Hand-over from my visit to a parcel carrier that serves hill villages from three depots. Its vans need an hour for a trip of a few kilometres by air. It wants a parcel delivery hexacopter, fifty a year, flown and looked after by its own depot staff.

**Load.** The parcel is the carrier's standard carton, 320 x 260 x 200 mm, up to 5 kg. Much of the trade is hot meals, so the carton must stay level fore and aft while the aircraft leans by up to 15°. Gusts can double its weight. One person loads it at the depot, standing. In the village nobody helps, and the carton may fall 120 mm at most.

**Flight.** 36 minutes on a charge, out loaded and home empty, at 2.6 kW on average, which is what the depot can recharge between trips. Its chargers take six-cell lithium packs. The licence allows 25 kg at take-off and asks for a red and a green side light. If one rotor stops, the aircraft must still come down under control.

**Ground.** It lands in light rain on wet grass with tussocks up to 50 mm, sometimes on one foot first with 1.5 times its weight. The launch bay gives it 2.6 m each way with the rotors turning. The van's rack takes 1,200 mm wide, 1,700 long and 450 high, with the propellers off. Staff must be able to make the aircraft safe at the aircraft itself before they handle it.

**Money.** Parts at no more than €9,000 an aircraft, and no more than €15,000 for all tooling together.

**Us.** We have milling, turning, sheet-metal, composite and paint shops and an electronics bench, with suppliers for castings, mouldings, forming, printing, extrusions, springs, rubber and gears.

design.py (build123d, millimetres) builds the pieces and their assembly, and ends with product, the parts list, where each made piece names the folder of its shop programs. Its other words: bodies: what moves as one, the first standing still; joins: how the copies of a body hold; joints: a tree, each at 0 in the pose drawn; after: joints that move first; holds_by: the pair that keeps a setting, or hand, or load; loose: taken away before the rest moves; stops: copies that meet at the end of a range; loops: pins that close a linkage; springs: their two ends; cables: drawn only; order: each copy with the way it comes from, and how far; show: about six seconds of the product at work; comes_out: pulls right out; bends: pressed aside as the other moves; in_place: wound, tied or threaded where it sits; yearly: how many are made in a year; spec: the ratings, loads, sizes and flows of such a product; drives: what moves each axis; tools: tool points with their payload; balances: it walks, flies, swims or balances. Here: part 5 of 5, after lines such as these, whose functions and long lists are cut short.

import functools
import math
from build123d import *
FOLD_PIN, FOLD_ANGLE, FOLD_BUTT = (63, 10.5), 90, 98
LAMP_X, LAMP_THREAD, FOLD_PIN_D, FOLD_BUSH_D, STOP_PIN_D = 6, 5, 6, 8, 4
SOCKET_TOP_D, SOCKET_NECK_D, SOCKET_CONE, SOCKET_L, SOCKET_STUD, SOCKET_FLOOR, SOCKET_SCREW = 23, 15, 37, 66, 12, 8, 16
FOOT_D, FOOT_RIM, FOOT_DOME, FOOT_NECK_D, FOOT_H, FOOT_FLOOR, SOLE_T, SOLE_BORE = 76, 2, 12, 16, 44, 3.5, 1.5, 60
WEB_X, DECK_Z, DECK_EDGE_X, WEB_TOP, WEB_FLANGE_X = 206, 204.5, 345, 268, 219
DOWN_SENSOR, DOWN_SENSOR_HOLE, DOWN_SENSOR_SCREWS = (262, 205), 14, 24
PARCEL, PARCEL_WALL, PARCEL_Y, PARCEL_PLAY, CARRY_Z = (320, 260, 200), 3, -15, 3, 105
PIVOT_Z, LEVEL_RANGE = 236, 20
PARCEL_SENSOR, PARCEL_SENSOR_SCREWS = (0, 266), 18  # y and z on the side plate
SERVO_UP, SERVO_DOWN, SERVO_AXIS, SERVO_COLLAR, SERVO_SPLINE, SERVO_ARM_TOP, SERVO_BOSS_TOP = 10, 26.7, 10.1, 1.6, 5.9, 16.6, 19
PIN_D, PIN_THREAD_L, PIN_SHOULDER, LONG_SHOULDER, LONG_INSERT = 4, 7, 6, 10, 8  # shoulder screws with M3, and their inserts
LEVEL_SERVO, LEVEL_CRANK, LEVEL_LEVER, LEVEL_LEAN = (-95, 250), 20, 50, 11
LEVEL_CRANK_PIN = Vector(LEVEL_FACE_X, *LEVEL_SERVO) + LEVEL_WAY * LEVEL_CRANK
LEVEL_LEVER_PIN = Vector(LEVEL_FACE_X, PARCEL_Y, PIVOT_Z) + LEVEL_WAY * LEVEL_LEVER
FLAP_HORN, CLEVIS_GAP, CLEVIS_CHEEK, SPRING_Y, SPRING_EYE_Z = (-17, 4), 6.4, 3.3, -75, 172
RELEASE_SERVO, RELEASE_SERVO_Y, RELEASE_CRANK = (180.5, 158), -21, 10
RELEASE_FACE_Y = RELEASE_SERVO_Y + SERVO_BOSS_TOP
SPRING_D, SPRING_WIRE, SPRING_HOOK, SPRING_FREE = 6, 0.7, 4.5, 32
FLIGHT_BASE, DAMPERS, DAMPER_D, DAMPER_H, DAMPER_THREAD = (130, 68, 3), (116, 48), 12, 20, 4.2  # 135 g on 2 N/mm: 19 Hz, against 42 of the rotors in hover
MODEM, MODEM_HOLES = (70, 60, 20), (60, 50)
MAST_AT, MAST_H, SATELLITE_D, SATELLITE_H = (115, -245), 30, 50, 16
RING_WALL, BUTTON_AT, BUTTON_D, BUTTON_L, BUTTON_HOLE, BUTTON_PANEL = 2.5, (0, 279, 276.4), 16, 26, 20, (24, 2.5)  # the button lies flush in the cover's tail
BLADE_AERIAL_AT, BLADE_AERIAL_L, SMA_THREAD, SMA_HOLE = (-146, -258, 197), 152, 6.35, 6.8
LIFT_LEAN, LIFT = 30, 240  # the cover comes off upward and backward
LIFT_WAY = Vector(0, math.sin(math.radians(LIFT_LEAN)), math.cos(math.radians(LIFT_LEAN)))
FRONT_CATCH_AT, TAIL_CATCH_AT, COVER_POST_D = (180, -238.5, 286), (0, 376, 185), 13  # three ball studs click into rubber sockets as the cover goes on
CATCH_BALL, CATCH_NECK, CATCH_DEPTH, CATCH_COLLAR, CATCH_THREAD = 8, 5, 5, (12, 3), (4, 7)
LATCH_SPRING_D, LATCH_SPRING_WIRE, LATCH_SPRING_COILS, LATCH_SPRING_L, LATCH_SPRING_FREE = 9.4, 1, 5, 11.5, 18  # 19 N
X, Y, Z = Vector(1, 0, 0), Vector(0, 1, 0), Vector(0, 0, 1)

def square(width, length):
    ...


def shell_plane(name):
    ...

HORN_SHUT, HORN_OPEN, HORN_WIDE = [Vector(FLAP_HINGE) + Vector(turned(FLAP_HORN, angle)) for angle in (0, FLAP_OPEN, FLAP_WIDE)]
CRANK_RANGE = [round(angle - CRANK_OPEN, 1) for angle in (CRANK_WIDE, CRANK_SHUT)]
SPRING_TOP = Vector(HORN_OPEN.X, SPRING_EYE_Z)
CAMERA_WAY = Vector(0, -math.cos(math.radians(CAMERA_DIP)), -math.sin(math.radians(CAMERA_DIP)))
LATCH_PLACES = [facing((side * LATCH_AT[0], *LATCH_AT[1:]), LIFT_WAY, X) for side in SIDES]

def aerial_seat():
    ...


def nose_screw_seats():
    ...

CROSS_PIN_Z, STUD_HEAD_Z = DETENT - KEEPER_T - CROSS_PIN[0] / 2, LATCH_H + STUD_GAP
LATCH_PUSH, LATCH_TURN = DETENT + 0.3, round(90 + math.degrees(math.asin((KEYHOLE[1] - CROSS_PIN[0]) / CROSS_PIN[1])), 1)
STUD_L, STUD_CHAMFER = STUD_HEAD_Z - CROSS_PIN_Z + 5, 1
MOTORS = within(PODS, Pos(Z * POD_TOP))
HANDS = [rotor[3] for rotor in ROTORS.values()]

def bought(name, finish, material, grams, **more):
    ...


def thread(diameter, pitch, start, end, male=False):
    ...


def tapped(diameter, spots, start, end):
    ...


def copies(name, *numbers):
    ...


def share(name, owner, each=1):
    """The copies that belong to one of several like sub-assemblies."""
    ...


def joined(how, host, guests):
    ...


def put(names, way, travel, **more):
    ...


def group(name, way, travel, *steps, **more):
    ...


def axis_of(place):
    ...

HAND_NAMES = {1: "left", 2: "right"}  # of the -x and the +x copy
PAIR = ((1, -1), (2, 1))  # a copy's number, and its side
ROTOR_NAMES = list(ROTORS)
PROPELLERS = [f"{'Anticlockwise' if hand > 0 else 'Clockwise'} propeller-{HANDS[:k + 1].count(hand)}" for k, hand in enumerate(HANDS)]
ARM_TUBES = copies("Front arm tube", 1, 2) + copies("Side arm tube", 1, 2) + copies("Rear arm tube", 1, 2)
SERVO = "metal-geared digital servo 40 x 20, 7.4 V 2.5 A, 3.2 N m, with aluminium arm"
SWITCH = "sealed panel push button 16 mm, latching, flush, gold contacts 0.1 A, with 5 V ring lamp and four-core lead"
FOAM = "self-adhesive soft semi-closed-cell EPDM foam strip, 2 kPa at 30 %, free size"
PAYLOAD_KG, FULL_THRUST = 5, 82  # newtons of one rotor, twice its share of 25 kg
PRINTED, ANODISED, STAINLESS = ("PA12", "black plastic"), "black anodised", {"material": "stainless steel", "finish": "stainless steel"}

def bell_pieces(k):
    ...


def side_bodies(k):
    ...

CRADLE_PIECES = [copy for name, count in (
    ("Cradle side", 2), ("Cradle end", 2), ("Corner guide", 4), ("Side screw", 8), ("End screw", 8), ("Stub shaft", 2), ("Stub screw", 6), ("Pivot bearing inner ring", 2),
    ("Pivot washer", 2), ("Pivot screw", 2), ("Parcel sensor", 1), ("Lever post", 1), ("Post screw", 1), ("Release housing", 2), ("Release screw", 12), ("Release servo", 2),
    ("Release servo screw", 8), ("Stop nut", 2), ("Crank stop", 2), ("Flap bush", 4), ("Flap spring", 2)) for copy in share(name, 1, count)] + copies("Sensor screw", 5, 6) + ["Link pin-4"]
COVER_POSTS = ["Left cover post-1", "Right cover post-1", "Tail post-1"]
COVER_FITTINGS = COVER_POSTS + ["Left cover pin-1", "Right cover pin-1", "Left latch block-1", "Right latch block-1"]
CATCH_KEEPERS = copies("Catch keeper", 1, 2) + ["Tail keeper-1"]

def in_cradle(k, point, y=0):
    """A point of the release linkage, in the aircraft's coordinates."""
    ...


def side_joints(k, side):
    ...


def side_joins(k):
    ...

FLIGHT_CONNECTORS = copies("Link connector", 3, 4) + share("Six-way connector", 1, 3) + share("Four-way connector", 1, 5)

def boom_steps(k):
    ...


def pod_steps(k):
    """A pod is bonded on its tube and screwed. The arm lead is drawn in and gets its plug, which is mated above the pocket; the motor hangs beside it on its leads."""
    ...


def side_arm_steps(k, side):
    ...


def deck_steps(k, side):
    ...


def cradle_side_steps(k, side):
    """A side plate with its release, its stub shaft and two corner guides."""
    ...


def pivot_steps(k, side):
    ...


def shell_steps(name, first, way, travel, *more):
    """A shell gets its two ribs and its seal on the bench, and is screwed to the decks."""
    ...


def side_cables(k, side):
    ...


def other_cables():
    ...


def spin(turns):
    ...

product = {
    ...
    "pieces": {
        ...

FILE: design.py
        "Four-way connector": bought("JST GH socket and plug, 4 ways, 1 A", "white plastic", "PA6", 0.4),
        "Modem": bought("LTE modem and video encoder 12 V 6 W", "dark grey paint", "aluminium", 110, threads=tapped(3, square(*MODEM_HOLES), 0, -6)),
        "Receiver": bought("2.4 GHz control receiver 5 V 0.3 W, on foam tape", "black plastic", "ABS", 14),
        "Satellite receiver": bought("GNSS receiver with compass 5 V 0.5 W, M4 stud", "black plastic", "ABS", 33, threads=[thread(4, 0.7, (0, 0, 0), (0, 0, -8), True)]),
        "Mast": bought("aluminium spacer M4 x 30, tapped through", ANODISED, "aluminium", 3, threads=tapped(4, [(0, 0)], 0, MAST_H)),
        "Damper": bought("silicone gel mount 12 x 20, 0.5 N/mm, M3 female at both ends", "light grey rubber", "silicone", 3.5,
                         threads=tapped(3, [(0, 0)], 0, DAMPER_THREAD) + tapped(3, [(0, 0)], DAMPER_H, DAMPER_H - DAMPER_THREAD)),  # with its two brass bushes
        "Range sensor": bought("laser range finder 5 V 0.5 W", "black plastic", "ABS", 15, threads=tapped(3, square(DOWN_SENSOR_SCREWS, 0)[::2], 0, 6)),
        "Landing camera": bought("cased camera 5 V 1 W", "black plastic", "ABS", 25, threads=tapped(3, square(DOWN_SENSOR_SCREWS, 0)[::2], 0, 6)),
        "Parcel sensor": bought("reflex light sensor 5 V 0.1 W", "black plastic", "ABS", 5, threads=tapped(3, square(PARCEL_SENSOR_SCREWS, 0)[::2], 0, 6)),
        "Front camera": bought("bullet camera 16 x 30, 5 V 1 W", "black plastic", "aluminium", 14),
        "Green lamp": bought("LED navigation lamp 12 V 1 W, green, M5", "#2f9e6b plastic", "PC", 4, threads=[thread(LAMP_THREAD, 0.8, (0, 0, 0), (0, 0, -5), True)]),
        "Red lamp": bought("LED navigation lamp 12 V 1 W, red, M5", "#d0303c plastic", "PC", 4, threads=[thread(LAMP_THREAD, 0.8, (0, 0, 0), (0, 0, -5), True)]),
        "Whip aerial": bought("2.4 GHz sleeve aerial 5 x 30 with coaxial lead", "black plastic", "ABS", 1.5),
        "Aerial jack": bought("SMA bulkhead jack, right-angle", "brass", "brass", 4, threads=[thread(SMA_THREAD, 0.7, (0, 0, 8), (0, 0, 0), True)]),
        "Jack nut": bought("SMA panel nut 1/4-36", "brass", "brass", 0.4, threads=[thread(SMA_THREAD, 0.7, (0, 0, 0), (0, 0, 1.7))]),
        "Blade aerial": bought("LTE aerial, hinged, SMA", "black plastic", "ABS", 18, threads=[thread(SMA_THREAD, 0.7, (0, 0, 2.2), (0, 0, 8.5))]),
        "Arming switch": bought(SWITCH, "stainless steel", "stainless steel", 14, threads=[thread(BUTTON_D, 1, (0, 0, 0), (0, 0, -15), True)]),
        "Arming button": bought(SWITCH, "red plastic", "PC", 2),
        "Switch nut": bought("panel nut M16 x 1", "nickel", "brass", 2, threads=[thread(BUTTON_D, 1, (0, 0, 0), (0, 0, 3))]),
        "Levelling servo": bought(SERVO, "black plastic", "aluminium", 60),
        "Levelling crank": bought(SERVO, "aluminium", "aluminium", 5, threads=tapped(3, [(LEVEL_CRANK, 0)], SERVO_BOSS_TOP, SERVO_BOSS_TOP - 6)),
        "Release servo": bought(SERVO, "black plastic", "aluminium", 60),
        "Release crank": bought(SERVO, "aluminium", "aluminium", 5, threads=tapped(3, [(RELEASE_CRANK, 0)], SERVO_BOSS_TOP, SERVO_BOSS_TOP - 6)),
        "Parcel": bought("carton 320 x 260 x 200", "#3d9fe0 paint", "card", 250, prop=True),

        "Fold bush": bought("flanged composite bush 6 x 8 x 8, flange 12", "tin-plated steel", "mild steel strip with sintered bronze and PTFE lining", 1.8),
        "Link bush": bought("flanged plain bush 4 x 5.5 x 4, flange 9.5, plastic", "dark grey plastic", "acetal (POM)", 0.1),
        "Flap bush": bought("flanged plain bush 4 x 5.5 x 6, flange 9.5, plastic", "dark grey plastic", "acetal (POM)", 0.2),
        "Fold pin": bought("shoulder screw 6 x 30, M5, ISO 7379, 12.9", "blackened steel", "steel", 10, threads=[thread(5, 0.8, (0, 0, 0), (0, 0, -9.5), True)]),
        "Link pin": bought("shoulder screw 4 x 6, M3, 12.9", "blackened steel", "alloy steel 12.9", 1.7, threads=[thread(3, 0.5, (0, 0, 0), (0, 0, -PIN_THREAD_L), True)]),
        "Flap pin": bought("shoulder screw 4 x 10, M3, 12.9", "blackened steel", "alloy steel 12.9", 2.1, threads=[thread(3, 0.5, (0, 0, 0), (0, 0, -PIN_THREAD_L), True)]),
        "Drag ring": {"bought": "ORING 25x1.5"},
        "Leg rivet": bought("blind rivet 2.4 x 6, dome, aluminium, grip 2 to 4", ANODISED, "aluminium AlMg3.5", 0.2, set=True),
        "Latch pin": bought("slotted spring pin ISO 8752 2.5 x 12, heavy duty, 4.38 kN", "oiled spring steel", "spring steel", 0.3, flexible=True),
        "Grommet": bought("push-in rubber grommet with a tapered nose for a 12 mm hole, bore 8, 1.5 mm panel", "black rubber", "rubber", 0.9, flexible=True),
        "Tie grommet": bought("push-in rubber grommet with a tapered nose for a 30 mm hole, bore 26, 1.5 mm panel", "black rubber", "rubber", 2, flexible=True),
        "Nose seal": bought(f"{FOAM} 4 x 18, cut to 850", "black rubber", "foam", 7),
        "Tail seal": bought(f"{FOAM} 4 x 12, cut to 805", "black rubber", "foam", 5),
        **{f"{hand} sill seal": bought(f"{FOAM} 6 x 8, cut to 476", "black rubber", "foam", 3) for hand in ("Left", "Right")},
        "Lead clip": bought("self-adhesive nylon cable clip 6 mm", "black plastic", "PA6", 0.5),
        "Sensor clip": bought("self-adhesive nylon cable clip 3 mm", "black plastic", "PA6", 0.3),
        "Cable tie": bought("cable tie 2.5 x 100, nylon, 80 N", "black plastic", "PA6", 0.3, flexible=True),
        "Ball stud": bought("ball stud 8, M4 x 7, for a rubber socket", "stainless steel", "stainless steel", 5, threads=[thread(CATCH_THREAD[0], 0.7, (0, 0, CATCH_THREAD[1]), (0, 0, 0), True)]),
        "Catch socket": bought("EPDM snap socket for an 8 mm ball stud, 14 mm hole, 2 mm panel; on at 30 N, off at 60 N", "black rubber", "rubber", 1.8, flexible=True),
        # Screws in metal threads are also secured with medium threadlocker
        **{name: {"bought": size} | (STAINLESS if size.endswith("A2") else {}) for size, names in (
            ("ISO7380 M3x5 A2", ["Damper screw", "Post screw"]),
            ("ISO7380 M3x6 A2", ["Pod screw", "Flange screw", "Base screw", "Tray screw", "Modem screw", "Sensor screw", "Stub screw", "Levelling servo screw"]),
            ("ISO7380 M3x8 A2", ["Housing screw", "Crank stop", "Rib screw", "Power board screw", "Flight board screw"]), ("ISO7380 M4x10 A2", ["Mast screw", "Pivot screw", "Spar screw"]),
            ("ISO7380 M4x12 A2", ["Clamp screw"]), ("ISO4762 M4x10 A2", ["Motor screw"]), ("ISO4762 M4x20 A2", ["Spar bolt"]), ("ISO4762 M3x16 A2", ["Cap screw"]), ("ISO4762 M3x25 A2", ["Hub screw"]), ("ISO4026 M4x6 A2", ["Leg screw"]), ("ISO4026 M3x6 A2", ["Camera screw"]),
            ("TAPPING 2.9x9.5 A2", ["Holder screw", "Aerial screw", "Comb screw", "Side screw", "End screw", "Release screw", "Release servo screw", "Nose screw", "Hanger screw", "Keeper screw"]),
            ("ISO7040 M5", ["Fold nut"]), ("CLINCH M3", ["Holder nut", "Housing nut", "Servo nut", "Tray nut", "Stop nut"]), ("STANDOFF M3x8", ["Standoff", "Flight standoff"]),
            ("INSERT M3x5", ["Rib insert", "Camera insert"]), ("INSERT M3x8", ["Flap insert"]), ("INSERT M4x8", ["Catch insert"]), ("ISO2338 4x30", ["Stop pin"]), ("ISO7089 M4", ["Pivot washer"]),
            ("ISO2338 3x6", ["Tee dowel", "Fork dowel", "Root dowel", "Clamp dowel", "Bracket dowel"]),
            ("BEARING 688", ["Pivot bearing inner ring", "Pivot bearing outer ring"])) for name in names}},
    "bodies": {
        "frame": ["Cross tube-1"],
        **{name: bell_pieces(k) + [PROPELLERS[k - 1]] + share("Blade bolt", k, 2) + share("Hub screw", k, 4) for k, name in enumerate(ROTOR_NAMES, 1)},
        "cradle": CRADLE_PIECES,
        "levelling crank": ["Levelling crank-1", "Link pin-3"],
        "levelling link": ["Levelling link-1"] + copies("Link bush", 5, 6),
        "parcel": ["Parcel-1"],
        "cover": ["Cover-1"] + COVER_FITTINGS + copies("Latch spring", 1, 2) + share("Catch insert", 1, 3) + share("Ball stud", 1, 3),
        "button": ["Arming button-1"],
        **side_bodies(1), **side_bodies(2)},
    "joins": [
        *side_joins(1), *side_joins(2),
        *[[tube, f"Motor pod-{k}", "glue"] for k, tube in enumerate(ARM_TUBES, 1)],
        *[[f"Speed controller-{k}", f"Motor pod-{k}", "glue"] for k in range(1, 7)],  # by heat-conducting tape
        *[[f"{piece}-{k}", f"Foot-{k}", "glue"] for k in range(1, 5) for piece in ("Leg", "Sole")],
        *[[f"{piece}-{k}", f"Leg socket-{k}", how] for k in range(1, 5) for piece, how in (("Leg", "glue"), ("Leg rivet", "stake"))],
        *[[f"Pod plug-{k}", f"Speed controller-{k}", "press"] for k in range(1, 7)],
        *[[f"Plug hood-{k}", f"Motor pod-{k}", "glue"] for k in range(1, 7)],  # bedded in silicone sealant against rain
        *[join for k, (post, keeper) in enumerate(zip(COVER_POSTS, CATCH_KEEPERS), 1) for join in ([f"Catch insert-{k}", post, "press"], [f"Catch socket-{k}", keeper, "snap"])],
        ["Tail keeper-1", "Tail-1", "glue"], *joined("glue", "Left deck-1", copies("Sensor clip", 1, 2)),
        *[[f"{kind} plug-{k}", f"{kind} socket-{k}", "press"] for kind, count in (("Pack", 4), ("Tie", 2), ("Arm", 6)) for k in range(1, count + 1)],  # held by their sprung contacts and pulled by hand
        *joined("press", "Right deck-1", share("Servo nut", 1, 4)), *joined("press", "Levelling link-1", copies("Link bush", 5, 6)),
        *joined("solder", "Flight board-1", FLIGHT_CONNECTORS), ["Camera bracket-1", "Cross tube-1", "glue"], ["Camera insert-1", "Camera bracket-1", "press"], *joined("glue", "Cover-1", COVER_FITTINGS),
        ["Button bracket-1", "Cross tube-2", "glue"], ["Bracket dowel-1", "Camera bracket-1", "glue"], ["Bracket dowel-2", "Button bracket-1", "glue"],
        *joined("press", "Flight base-1", share("Flight standoff", 1, 4)), ["Nose seal-1", "Nose-1", "glue"], ["Tail seal-1", "Tail-1", "glue"],
        ["Aerial jack-1", "Nose-1", "glue"]],  # bedded in sealant and clamped by its nut
    "joints": [
        {"name": "levelling", "type": "hinge", "on": "frame", "moves": "cradle", "at": [0, PARCEL_Y, PIVOT_Z], "axis": [1, 0, 0], "range": [-LEVEL_RANGE, LEVEL_RANGE], "after": {"parcel": CARRY_Z}},
        {"name": "levelling crank", "type": "hinge", "on": "frame", "moves": "levelling crank", "at": [WEB_X, *LEVEL_SERVO], "axis": [1, 0, 0]},
        {"name": "levelling link", "type": "hinge", "on": "levelling crank", "moves": "levelling link", "at": list(LEVEL_CRANK_PIN), "axis": [1, 0, 0]},
        {"name": "parcel", "type": "slide", "on": "cradle", "moves": "parcel", "at": [0, PARCEL_Y, 0], "axis": [0, 0, 1], "range": [0, CARRY_Z], "loose": True},  # it is loaded from above
        {"name": "cover", "type": "slide", "on": "frame", "moves": "cover", "at": list(FRONT_CATCH_AT), "axis": list(LIFT_WAY), "range": [0, LIFT], "comes_out": True, "holds_by": "hand",
         "after": {f"{hand} latch.{move}": value for hand in HAND_NAMES.values() for move, value in (("slide", -LATCH_PUSH), ("turn", 90))}},
        {"name": "arming", "type": "slide", "on": "frame", "moves": "button", "at": list(BUTTON_AT), "axis": list(-LIFT_WAY), "range": [0, 2.5], "holds_by": ["Arming switch-1", "Arming button-1"]},
        *side_joints(*PAIR[0]), *side_joints(*PAIR[1]),
        *[{"name": name, "type": "hinge", "on": {3: "left arm", 4: "right arm"}.get(k, "frame"), "moves": name, "at": list(MOTORS[k - 1].position), "axis": [0, 0, HANDS[k - 1]]}
          for k, name in enumerate(ROTOR_NAMES, 1)]],
    "stops": [{"joint": f"{HAND_NAMES[k]} fold", "at": angle, "between": [f"Arm root-{k}", f"{stop}-{k}"]} for k in (1, 2) for angle, stop in ((0, "Fold fork"), (FOLD_ANGLE, "Stop pin"))]
    + [{"joint": f"{HAND_NAMES[k]} release", "at": CRANK_RANGE[1], "between": [f"Release crank-{k}", f"Crank stop-{k}"]} for k in (1, 2)],
    "loops": [{"between": ["levelling link", "cradle"], "at": list(LEVEL_LEVER_PIN), "axis": [1, 0, 0]},
              *[{"between": [f"{HAND_NAMES[k]} link", f"{HAND_NAMES[k]} flap"], "at": in_cradle(k, tuple(HORN_OPEN), RELEASE_FACE_Y), "axis": [0, 1, 0]} for k in (1, 2)]],
    "bends": [[f"Catch socket-{k}", f"Ball stud-{k}"] for k in (1, 2, 3)],
    "springs": [{"copy": f"Flap spring-{k}", "from": ["cradle", in_cradle(k, (SPRING_TOP.X, SPRING_TOP.Y - SPRING_HOOK), SPRING_Y)],
                 "to": [f"{HAND_NAMES[k]} flap", in_cradle(k, (HORN_OPEN.X, HORN_OPEN.Y + SPRING_HOOK), SPRING_Y)]} for k in (1, 2)]
    + [{"copy": f"Latch spring-{k}", "from": ["cover", list((place * Pos(Z * (STUD_HEAD_Z - LATCH_SPRING_L))).position)], "to": [f"{HAND_NAMES[k]} latch", list((place * Pos(Z * STUD_HEAD_Z)).position)]}
       for k, place in enumerate(LATCH_PLACES, 1)],

    "drives": [
        *[{"joint": name, "by": [f"Motor stator-{k}", f"Motor magnets-{k}"], "rated": 1.5, "peak": 3, "speed": 3600 * 6} for k, name in enumerate(ROTOR_NAMES, 1)],
        {"joint": "levelling", "by": ["Levelling servo-1", "Levelling crank-1"], "rated": 2.5, "peak": 8, "speed": 180},
        *[{"joint": f"{HAND_NAMES[k]} release", "by": [f"Release servo-{k}", f"Release crank-{k}"], "rated": 1, "peak": 3.2, "speed": 460} for k in (1, 2)]],
    "tools": [{"on": "Cradle side-1", "at": [0, PARCEL_Y, CARRY_Z + PARCEL[2] / 2], "payload_kg": PAYLOAD_KG}],
    "balances": True,  # it flies
    # Rails. 44.4 V: on each power board two 6S packs in series through 8 AWG leads and XT90 plugs, which are pulled by hand to cut the supply; 30 A in hover and 90 A for seconds
    #   on each board, measured by a shunt. The 8 AWG tie lead puts the two strings in parallel, and bears a whole board's current if one drops out.
    #   Fuses: 100 A in each pack and at each end of the tie, 40 A for each arm, and one for each converter.
    #   Each pack reports its cells and its temperature by a four-core CAN lead; its protection board passes only a precharge current until the two strings agree within 0.5 V.
    #   Each board makes 5 V 2 A (flight board, either board is enough), 7.4 V 5 A (servos, only while LIVE is high) and 12 V 2 A (modem, lamps).
    #   Every low-voltage socket has its own guard, so that a short in one lead takes only that unit: fuses of 1 A for each 12 V socket, 3 A for each servo and 2 A for the link,
    #   and 0.5 A switches that limit within microseconds for the packs' data leads and for each of the flight board's six 5 V ports.
    # Rotor motors: 10 A in hover and 30 A peak each, three phase leads potted into the 60 A speed controller in the pod; two 2.5 mm2 silicone cores and a throttle core run
    #   inside the tubes, with an XT60I plug soldered on each end once they are drawn in. No brakes or encoders: the controllers sense the windings.
    # Servos: 2.5 A at stall, with their own angle sensors; a three-core lead each from the 7.4 V sockets, pulses from the flight board through the fifteen-core link cables.
    # Flight board, 5 V and 3.3 V: leads to two satellite receivers, two control receivers, the range sensor, the parcel sensor, the modem's serial port and the arming switch.
    #   All nine drives' pulses, LIVE and the button's lamp pass two buffers, which open only while the arming switch is shut and the controller says RUN.
    #   On the ground the switch is the stop button: open, it stops the six controllers and takes the servos' supply away. It starts nothing: the rotors start and stop
    #   by the receivers, with nobody near, and from their start to their stop HOLD bridges the switch, so that a bad contact can't end a flight.
    # Modem, 12 V 0.5 A: a lead to each camera, which it feeds, and a coaxial lead to the blade aerial. Lamps: 12 V 0.1 A each.
    "cables": [*side_cables(*PAIR[0]), *side_cables(*PAIR[1]), *other_cables()],
    "order": [
        *boom_steps(1), put(copies("Cross tube", 1, 2), X, 40),
        *group("camera", X, 400, {"put": ["Camera bracket-1"]}, put(["Camera insert-1"], X, 7)),
        *group("button", X, 400, {"put": ["Button bracket-1"]}, put(["Arming switch-1", "Arming button-1"], LIFT_WAY, BUTTON_L + 4), put(["Switch nut-1"], -LIFT_WAY, BUTTON_L)),
        put(copies("Bracket dowel", 1, 2), -Z, 8), put(["Front camera-1"], CAMERA_WAY, 26), put(["Camera screw-1"], X, 8),
        *group("right boom", X, 40, *boom_steps(2)),
        put(copies("Front arm tube", 1, 2), -Y, 40), put(copies("Rear arm tube", 1, 2), Y, 40), put(share("Tee dowel", 1, 12) + share("Fork dowel", 1, 4), -Z, 8),
        *deck_steps(*PAIR[0]), *deck_steps(*PAIR[1]),
        *group("cradle", -Z, 200, *cradle_side_steps(*PAIR[0]), *group("right cradle side", X, 20, *cradle_side_steps(*PAIR[1])),
               put(["Cradle end-1"], -Y, 10), put(share("End screw", 1, 4), -Y, 12), put(["Cradle end-2"], Y, 10), put(share("End screw", 2, 4), Y, 12)),
        *pivot_steps(*PAIR[0]), *pivot_steps(*PAIR[1]),
        *group("levelling link", Z, 30, {"put": ["Levelling link-1"]}, put(copies("Link bush", 5, 6), X, 6)), put(["Link pin-3"], -X, 50), put(["Link pin-4"], X, 15),
        *group("avionics", Z, 45, {"put": ["Avionics tray-1"]}, put(copies("Grommet", 3, 4), Z, 8), put(["Modem-1"], -Z, 10), put(share("Modem screw", 1, 4), Z, 9),
               put(share("Lead hanger", 1, 4), -Z, 10), put(share("Hanger screw", 1, 8), Z, 12),
               put(copies("Catch keeper", 1, 2), Z, 10), put(share("Keeper screw", 1, 4), -Z, 12), put(copies("Catch socket", 1, 2), LIFT_WAY, 14),
               put(share("Damper", 1, 4), Z, 10), put(share("Damper screw", 1, 4), -Z, 8),
               *group("flight case", Z, 10, {"put": ["Flight base-1"]}, put(share("Flight standoff", 1, 4), -Z, 10),
                      *group("flight board", Z, 10, {"put": ["Flight board-1"]}, put(FLIGHT_CONNECTORS, Z, 5)), put(["Flight lid-1"], Z, 16), put(share("Flight board screw", 1, 4), Z, 14)),
               put(share("Base screw", 1, 4), Z, 9),
               put(copies("Receiver", 1, 2) + copies("Mast", 1, 2), Z, 10), put(copies("Mast screw", 1, 2), -Z, 13), put(copies("Satellite receiver", 1, 2), Z, 12)),
        put(share("Tray screw", 1, 4), Z, 9),
        *shell_steps("nose", 1, -Y, 140, put(["Aerial jack-1"], -axis_of(aerial_seat()), 14), put(["Jack nut-1"], axis_of(aerial_seat()), 12), put(["Blade aerial-1"], axis_of(aerial_seat()), 12),
                     *[put([f"Nose screw-{k}"], axis_of(seat), 12) for k, seat in enumerate(nose_screw_seats(), 1)]),
        *shell_steps("tail", 3, -Z, 120, put(["Tail keeper-1"], -shell_plane("tail").z_dir, 20), put(["Catch socket-3"], LIFT_WAY, 14)),
        *[step for k in (1, 2, 5, 6) for step in pod_steps(k)], *side_arm_steps(*PAIR[0]), *side_arm_steps(*PAIR[1]), put(["Green lamp-1", "Red lamp-1"], Z, 8),
        *[step for k in range(1, 5) for step in group(f"leg {k}", -Z, SOCKET_STUD + 3, {"put": share("Foot", k)}, put(share("Sole", k), -Z, 5), put(share("Leg", k), Z, FOOT_H),
                                                      put(share("Leg socket", k), Z, 62), put(share("Leg screw", k), -Y, 8), put(share("Leg rivet", k), X, 8))],
        put(share("Arm plug", 1, 6) + share("Tie plug", 1, 2), Z, 14),
        put(share("Battery pack", 1, 4), Z, 160), {"put": share("Pack strap", 1, 4), "in_place": "threaded"}, put(share("Pack plug", 1, 4), Z, 14),
        put(["Parcel-1"], Z, 400),
        *group("cover", LIFT_WAY, LIFT, {"put": ["Cover-1"]}, put(COVER_FITTINGS[:2], -Z, 20), put(COVER_FITTINGS[2:], -LIFT_WAY, 20),
               put(share("Catch insert", 1, 3), -LIFT_WAY, 10), put(share("Ball stud", 1, 3), -LIFT_WAY, 10),
               put(copies("Latch spring", 1, 2), LIFT_WAY, 14), put(copies("Latch stud", 1, 2), LIFT_WAY, STUD_L + 5)),
        *[put(share("Latch pin", k), -X * side, 14) for k, side in PAIR],  # the pins go in on the bench, and the cover goes on with its studs turned open
        *[put([propeller] + share("Blade bolt", k, 2), Z, 10) for k, propeller in enumerate(PROPELLERS, 1)], put(share("Hub screw", 1, 24), Z, 28)],
    "show": [
        {"move": {"parcel": CARRY_Z}, "seconds": 0.7},
        {"move": {"left release": CRANK_RANGE[1], "right release": CRANK_RANGE[1]}, "seconds": 0.5},
        {"move": {**spin(3), "levelling": LEVEL_RANGE}, "seconds": 1.2, "steady": True},
        {"move": {**spin(7), "levelling": -LEVEL_RANGE}, "seconds": 1.6, "steady": True},
        {"move": {**spin(9), "levelling": 0}, "seconds": 0.9, "steady": True},
        {"move": {"left release": CRANK_RANGE[0], "right release": CRANK_RANGE[0]}, "seconds": 0.5},
        {"move": {"parcel": 0}, "seconds": 0.6}],
    "spec": {
        "grams": 20000,
        "volts": 44.4, "watts": 2600, "run_hours": 0.6,
        "loads": [*[{"on": f"Motor pod-{k}", "newtons": FULL_THRUST, "way": [0, 0, 1], "at": list(MOTORS[k - 1].position)} for k in (1, 4, 5)],
                  *[{"on": f"Release housing-{k}", "newtons": PAYLOAD_KG * 9.8, "way": [0, 0, -1]} for k in (1, 2)]]},  # half the parcel at 2 g
}
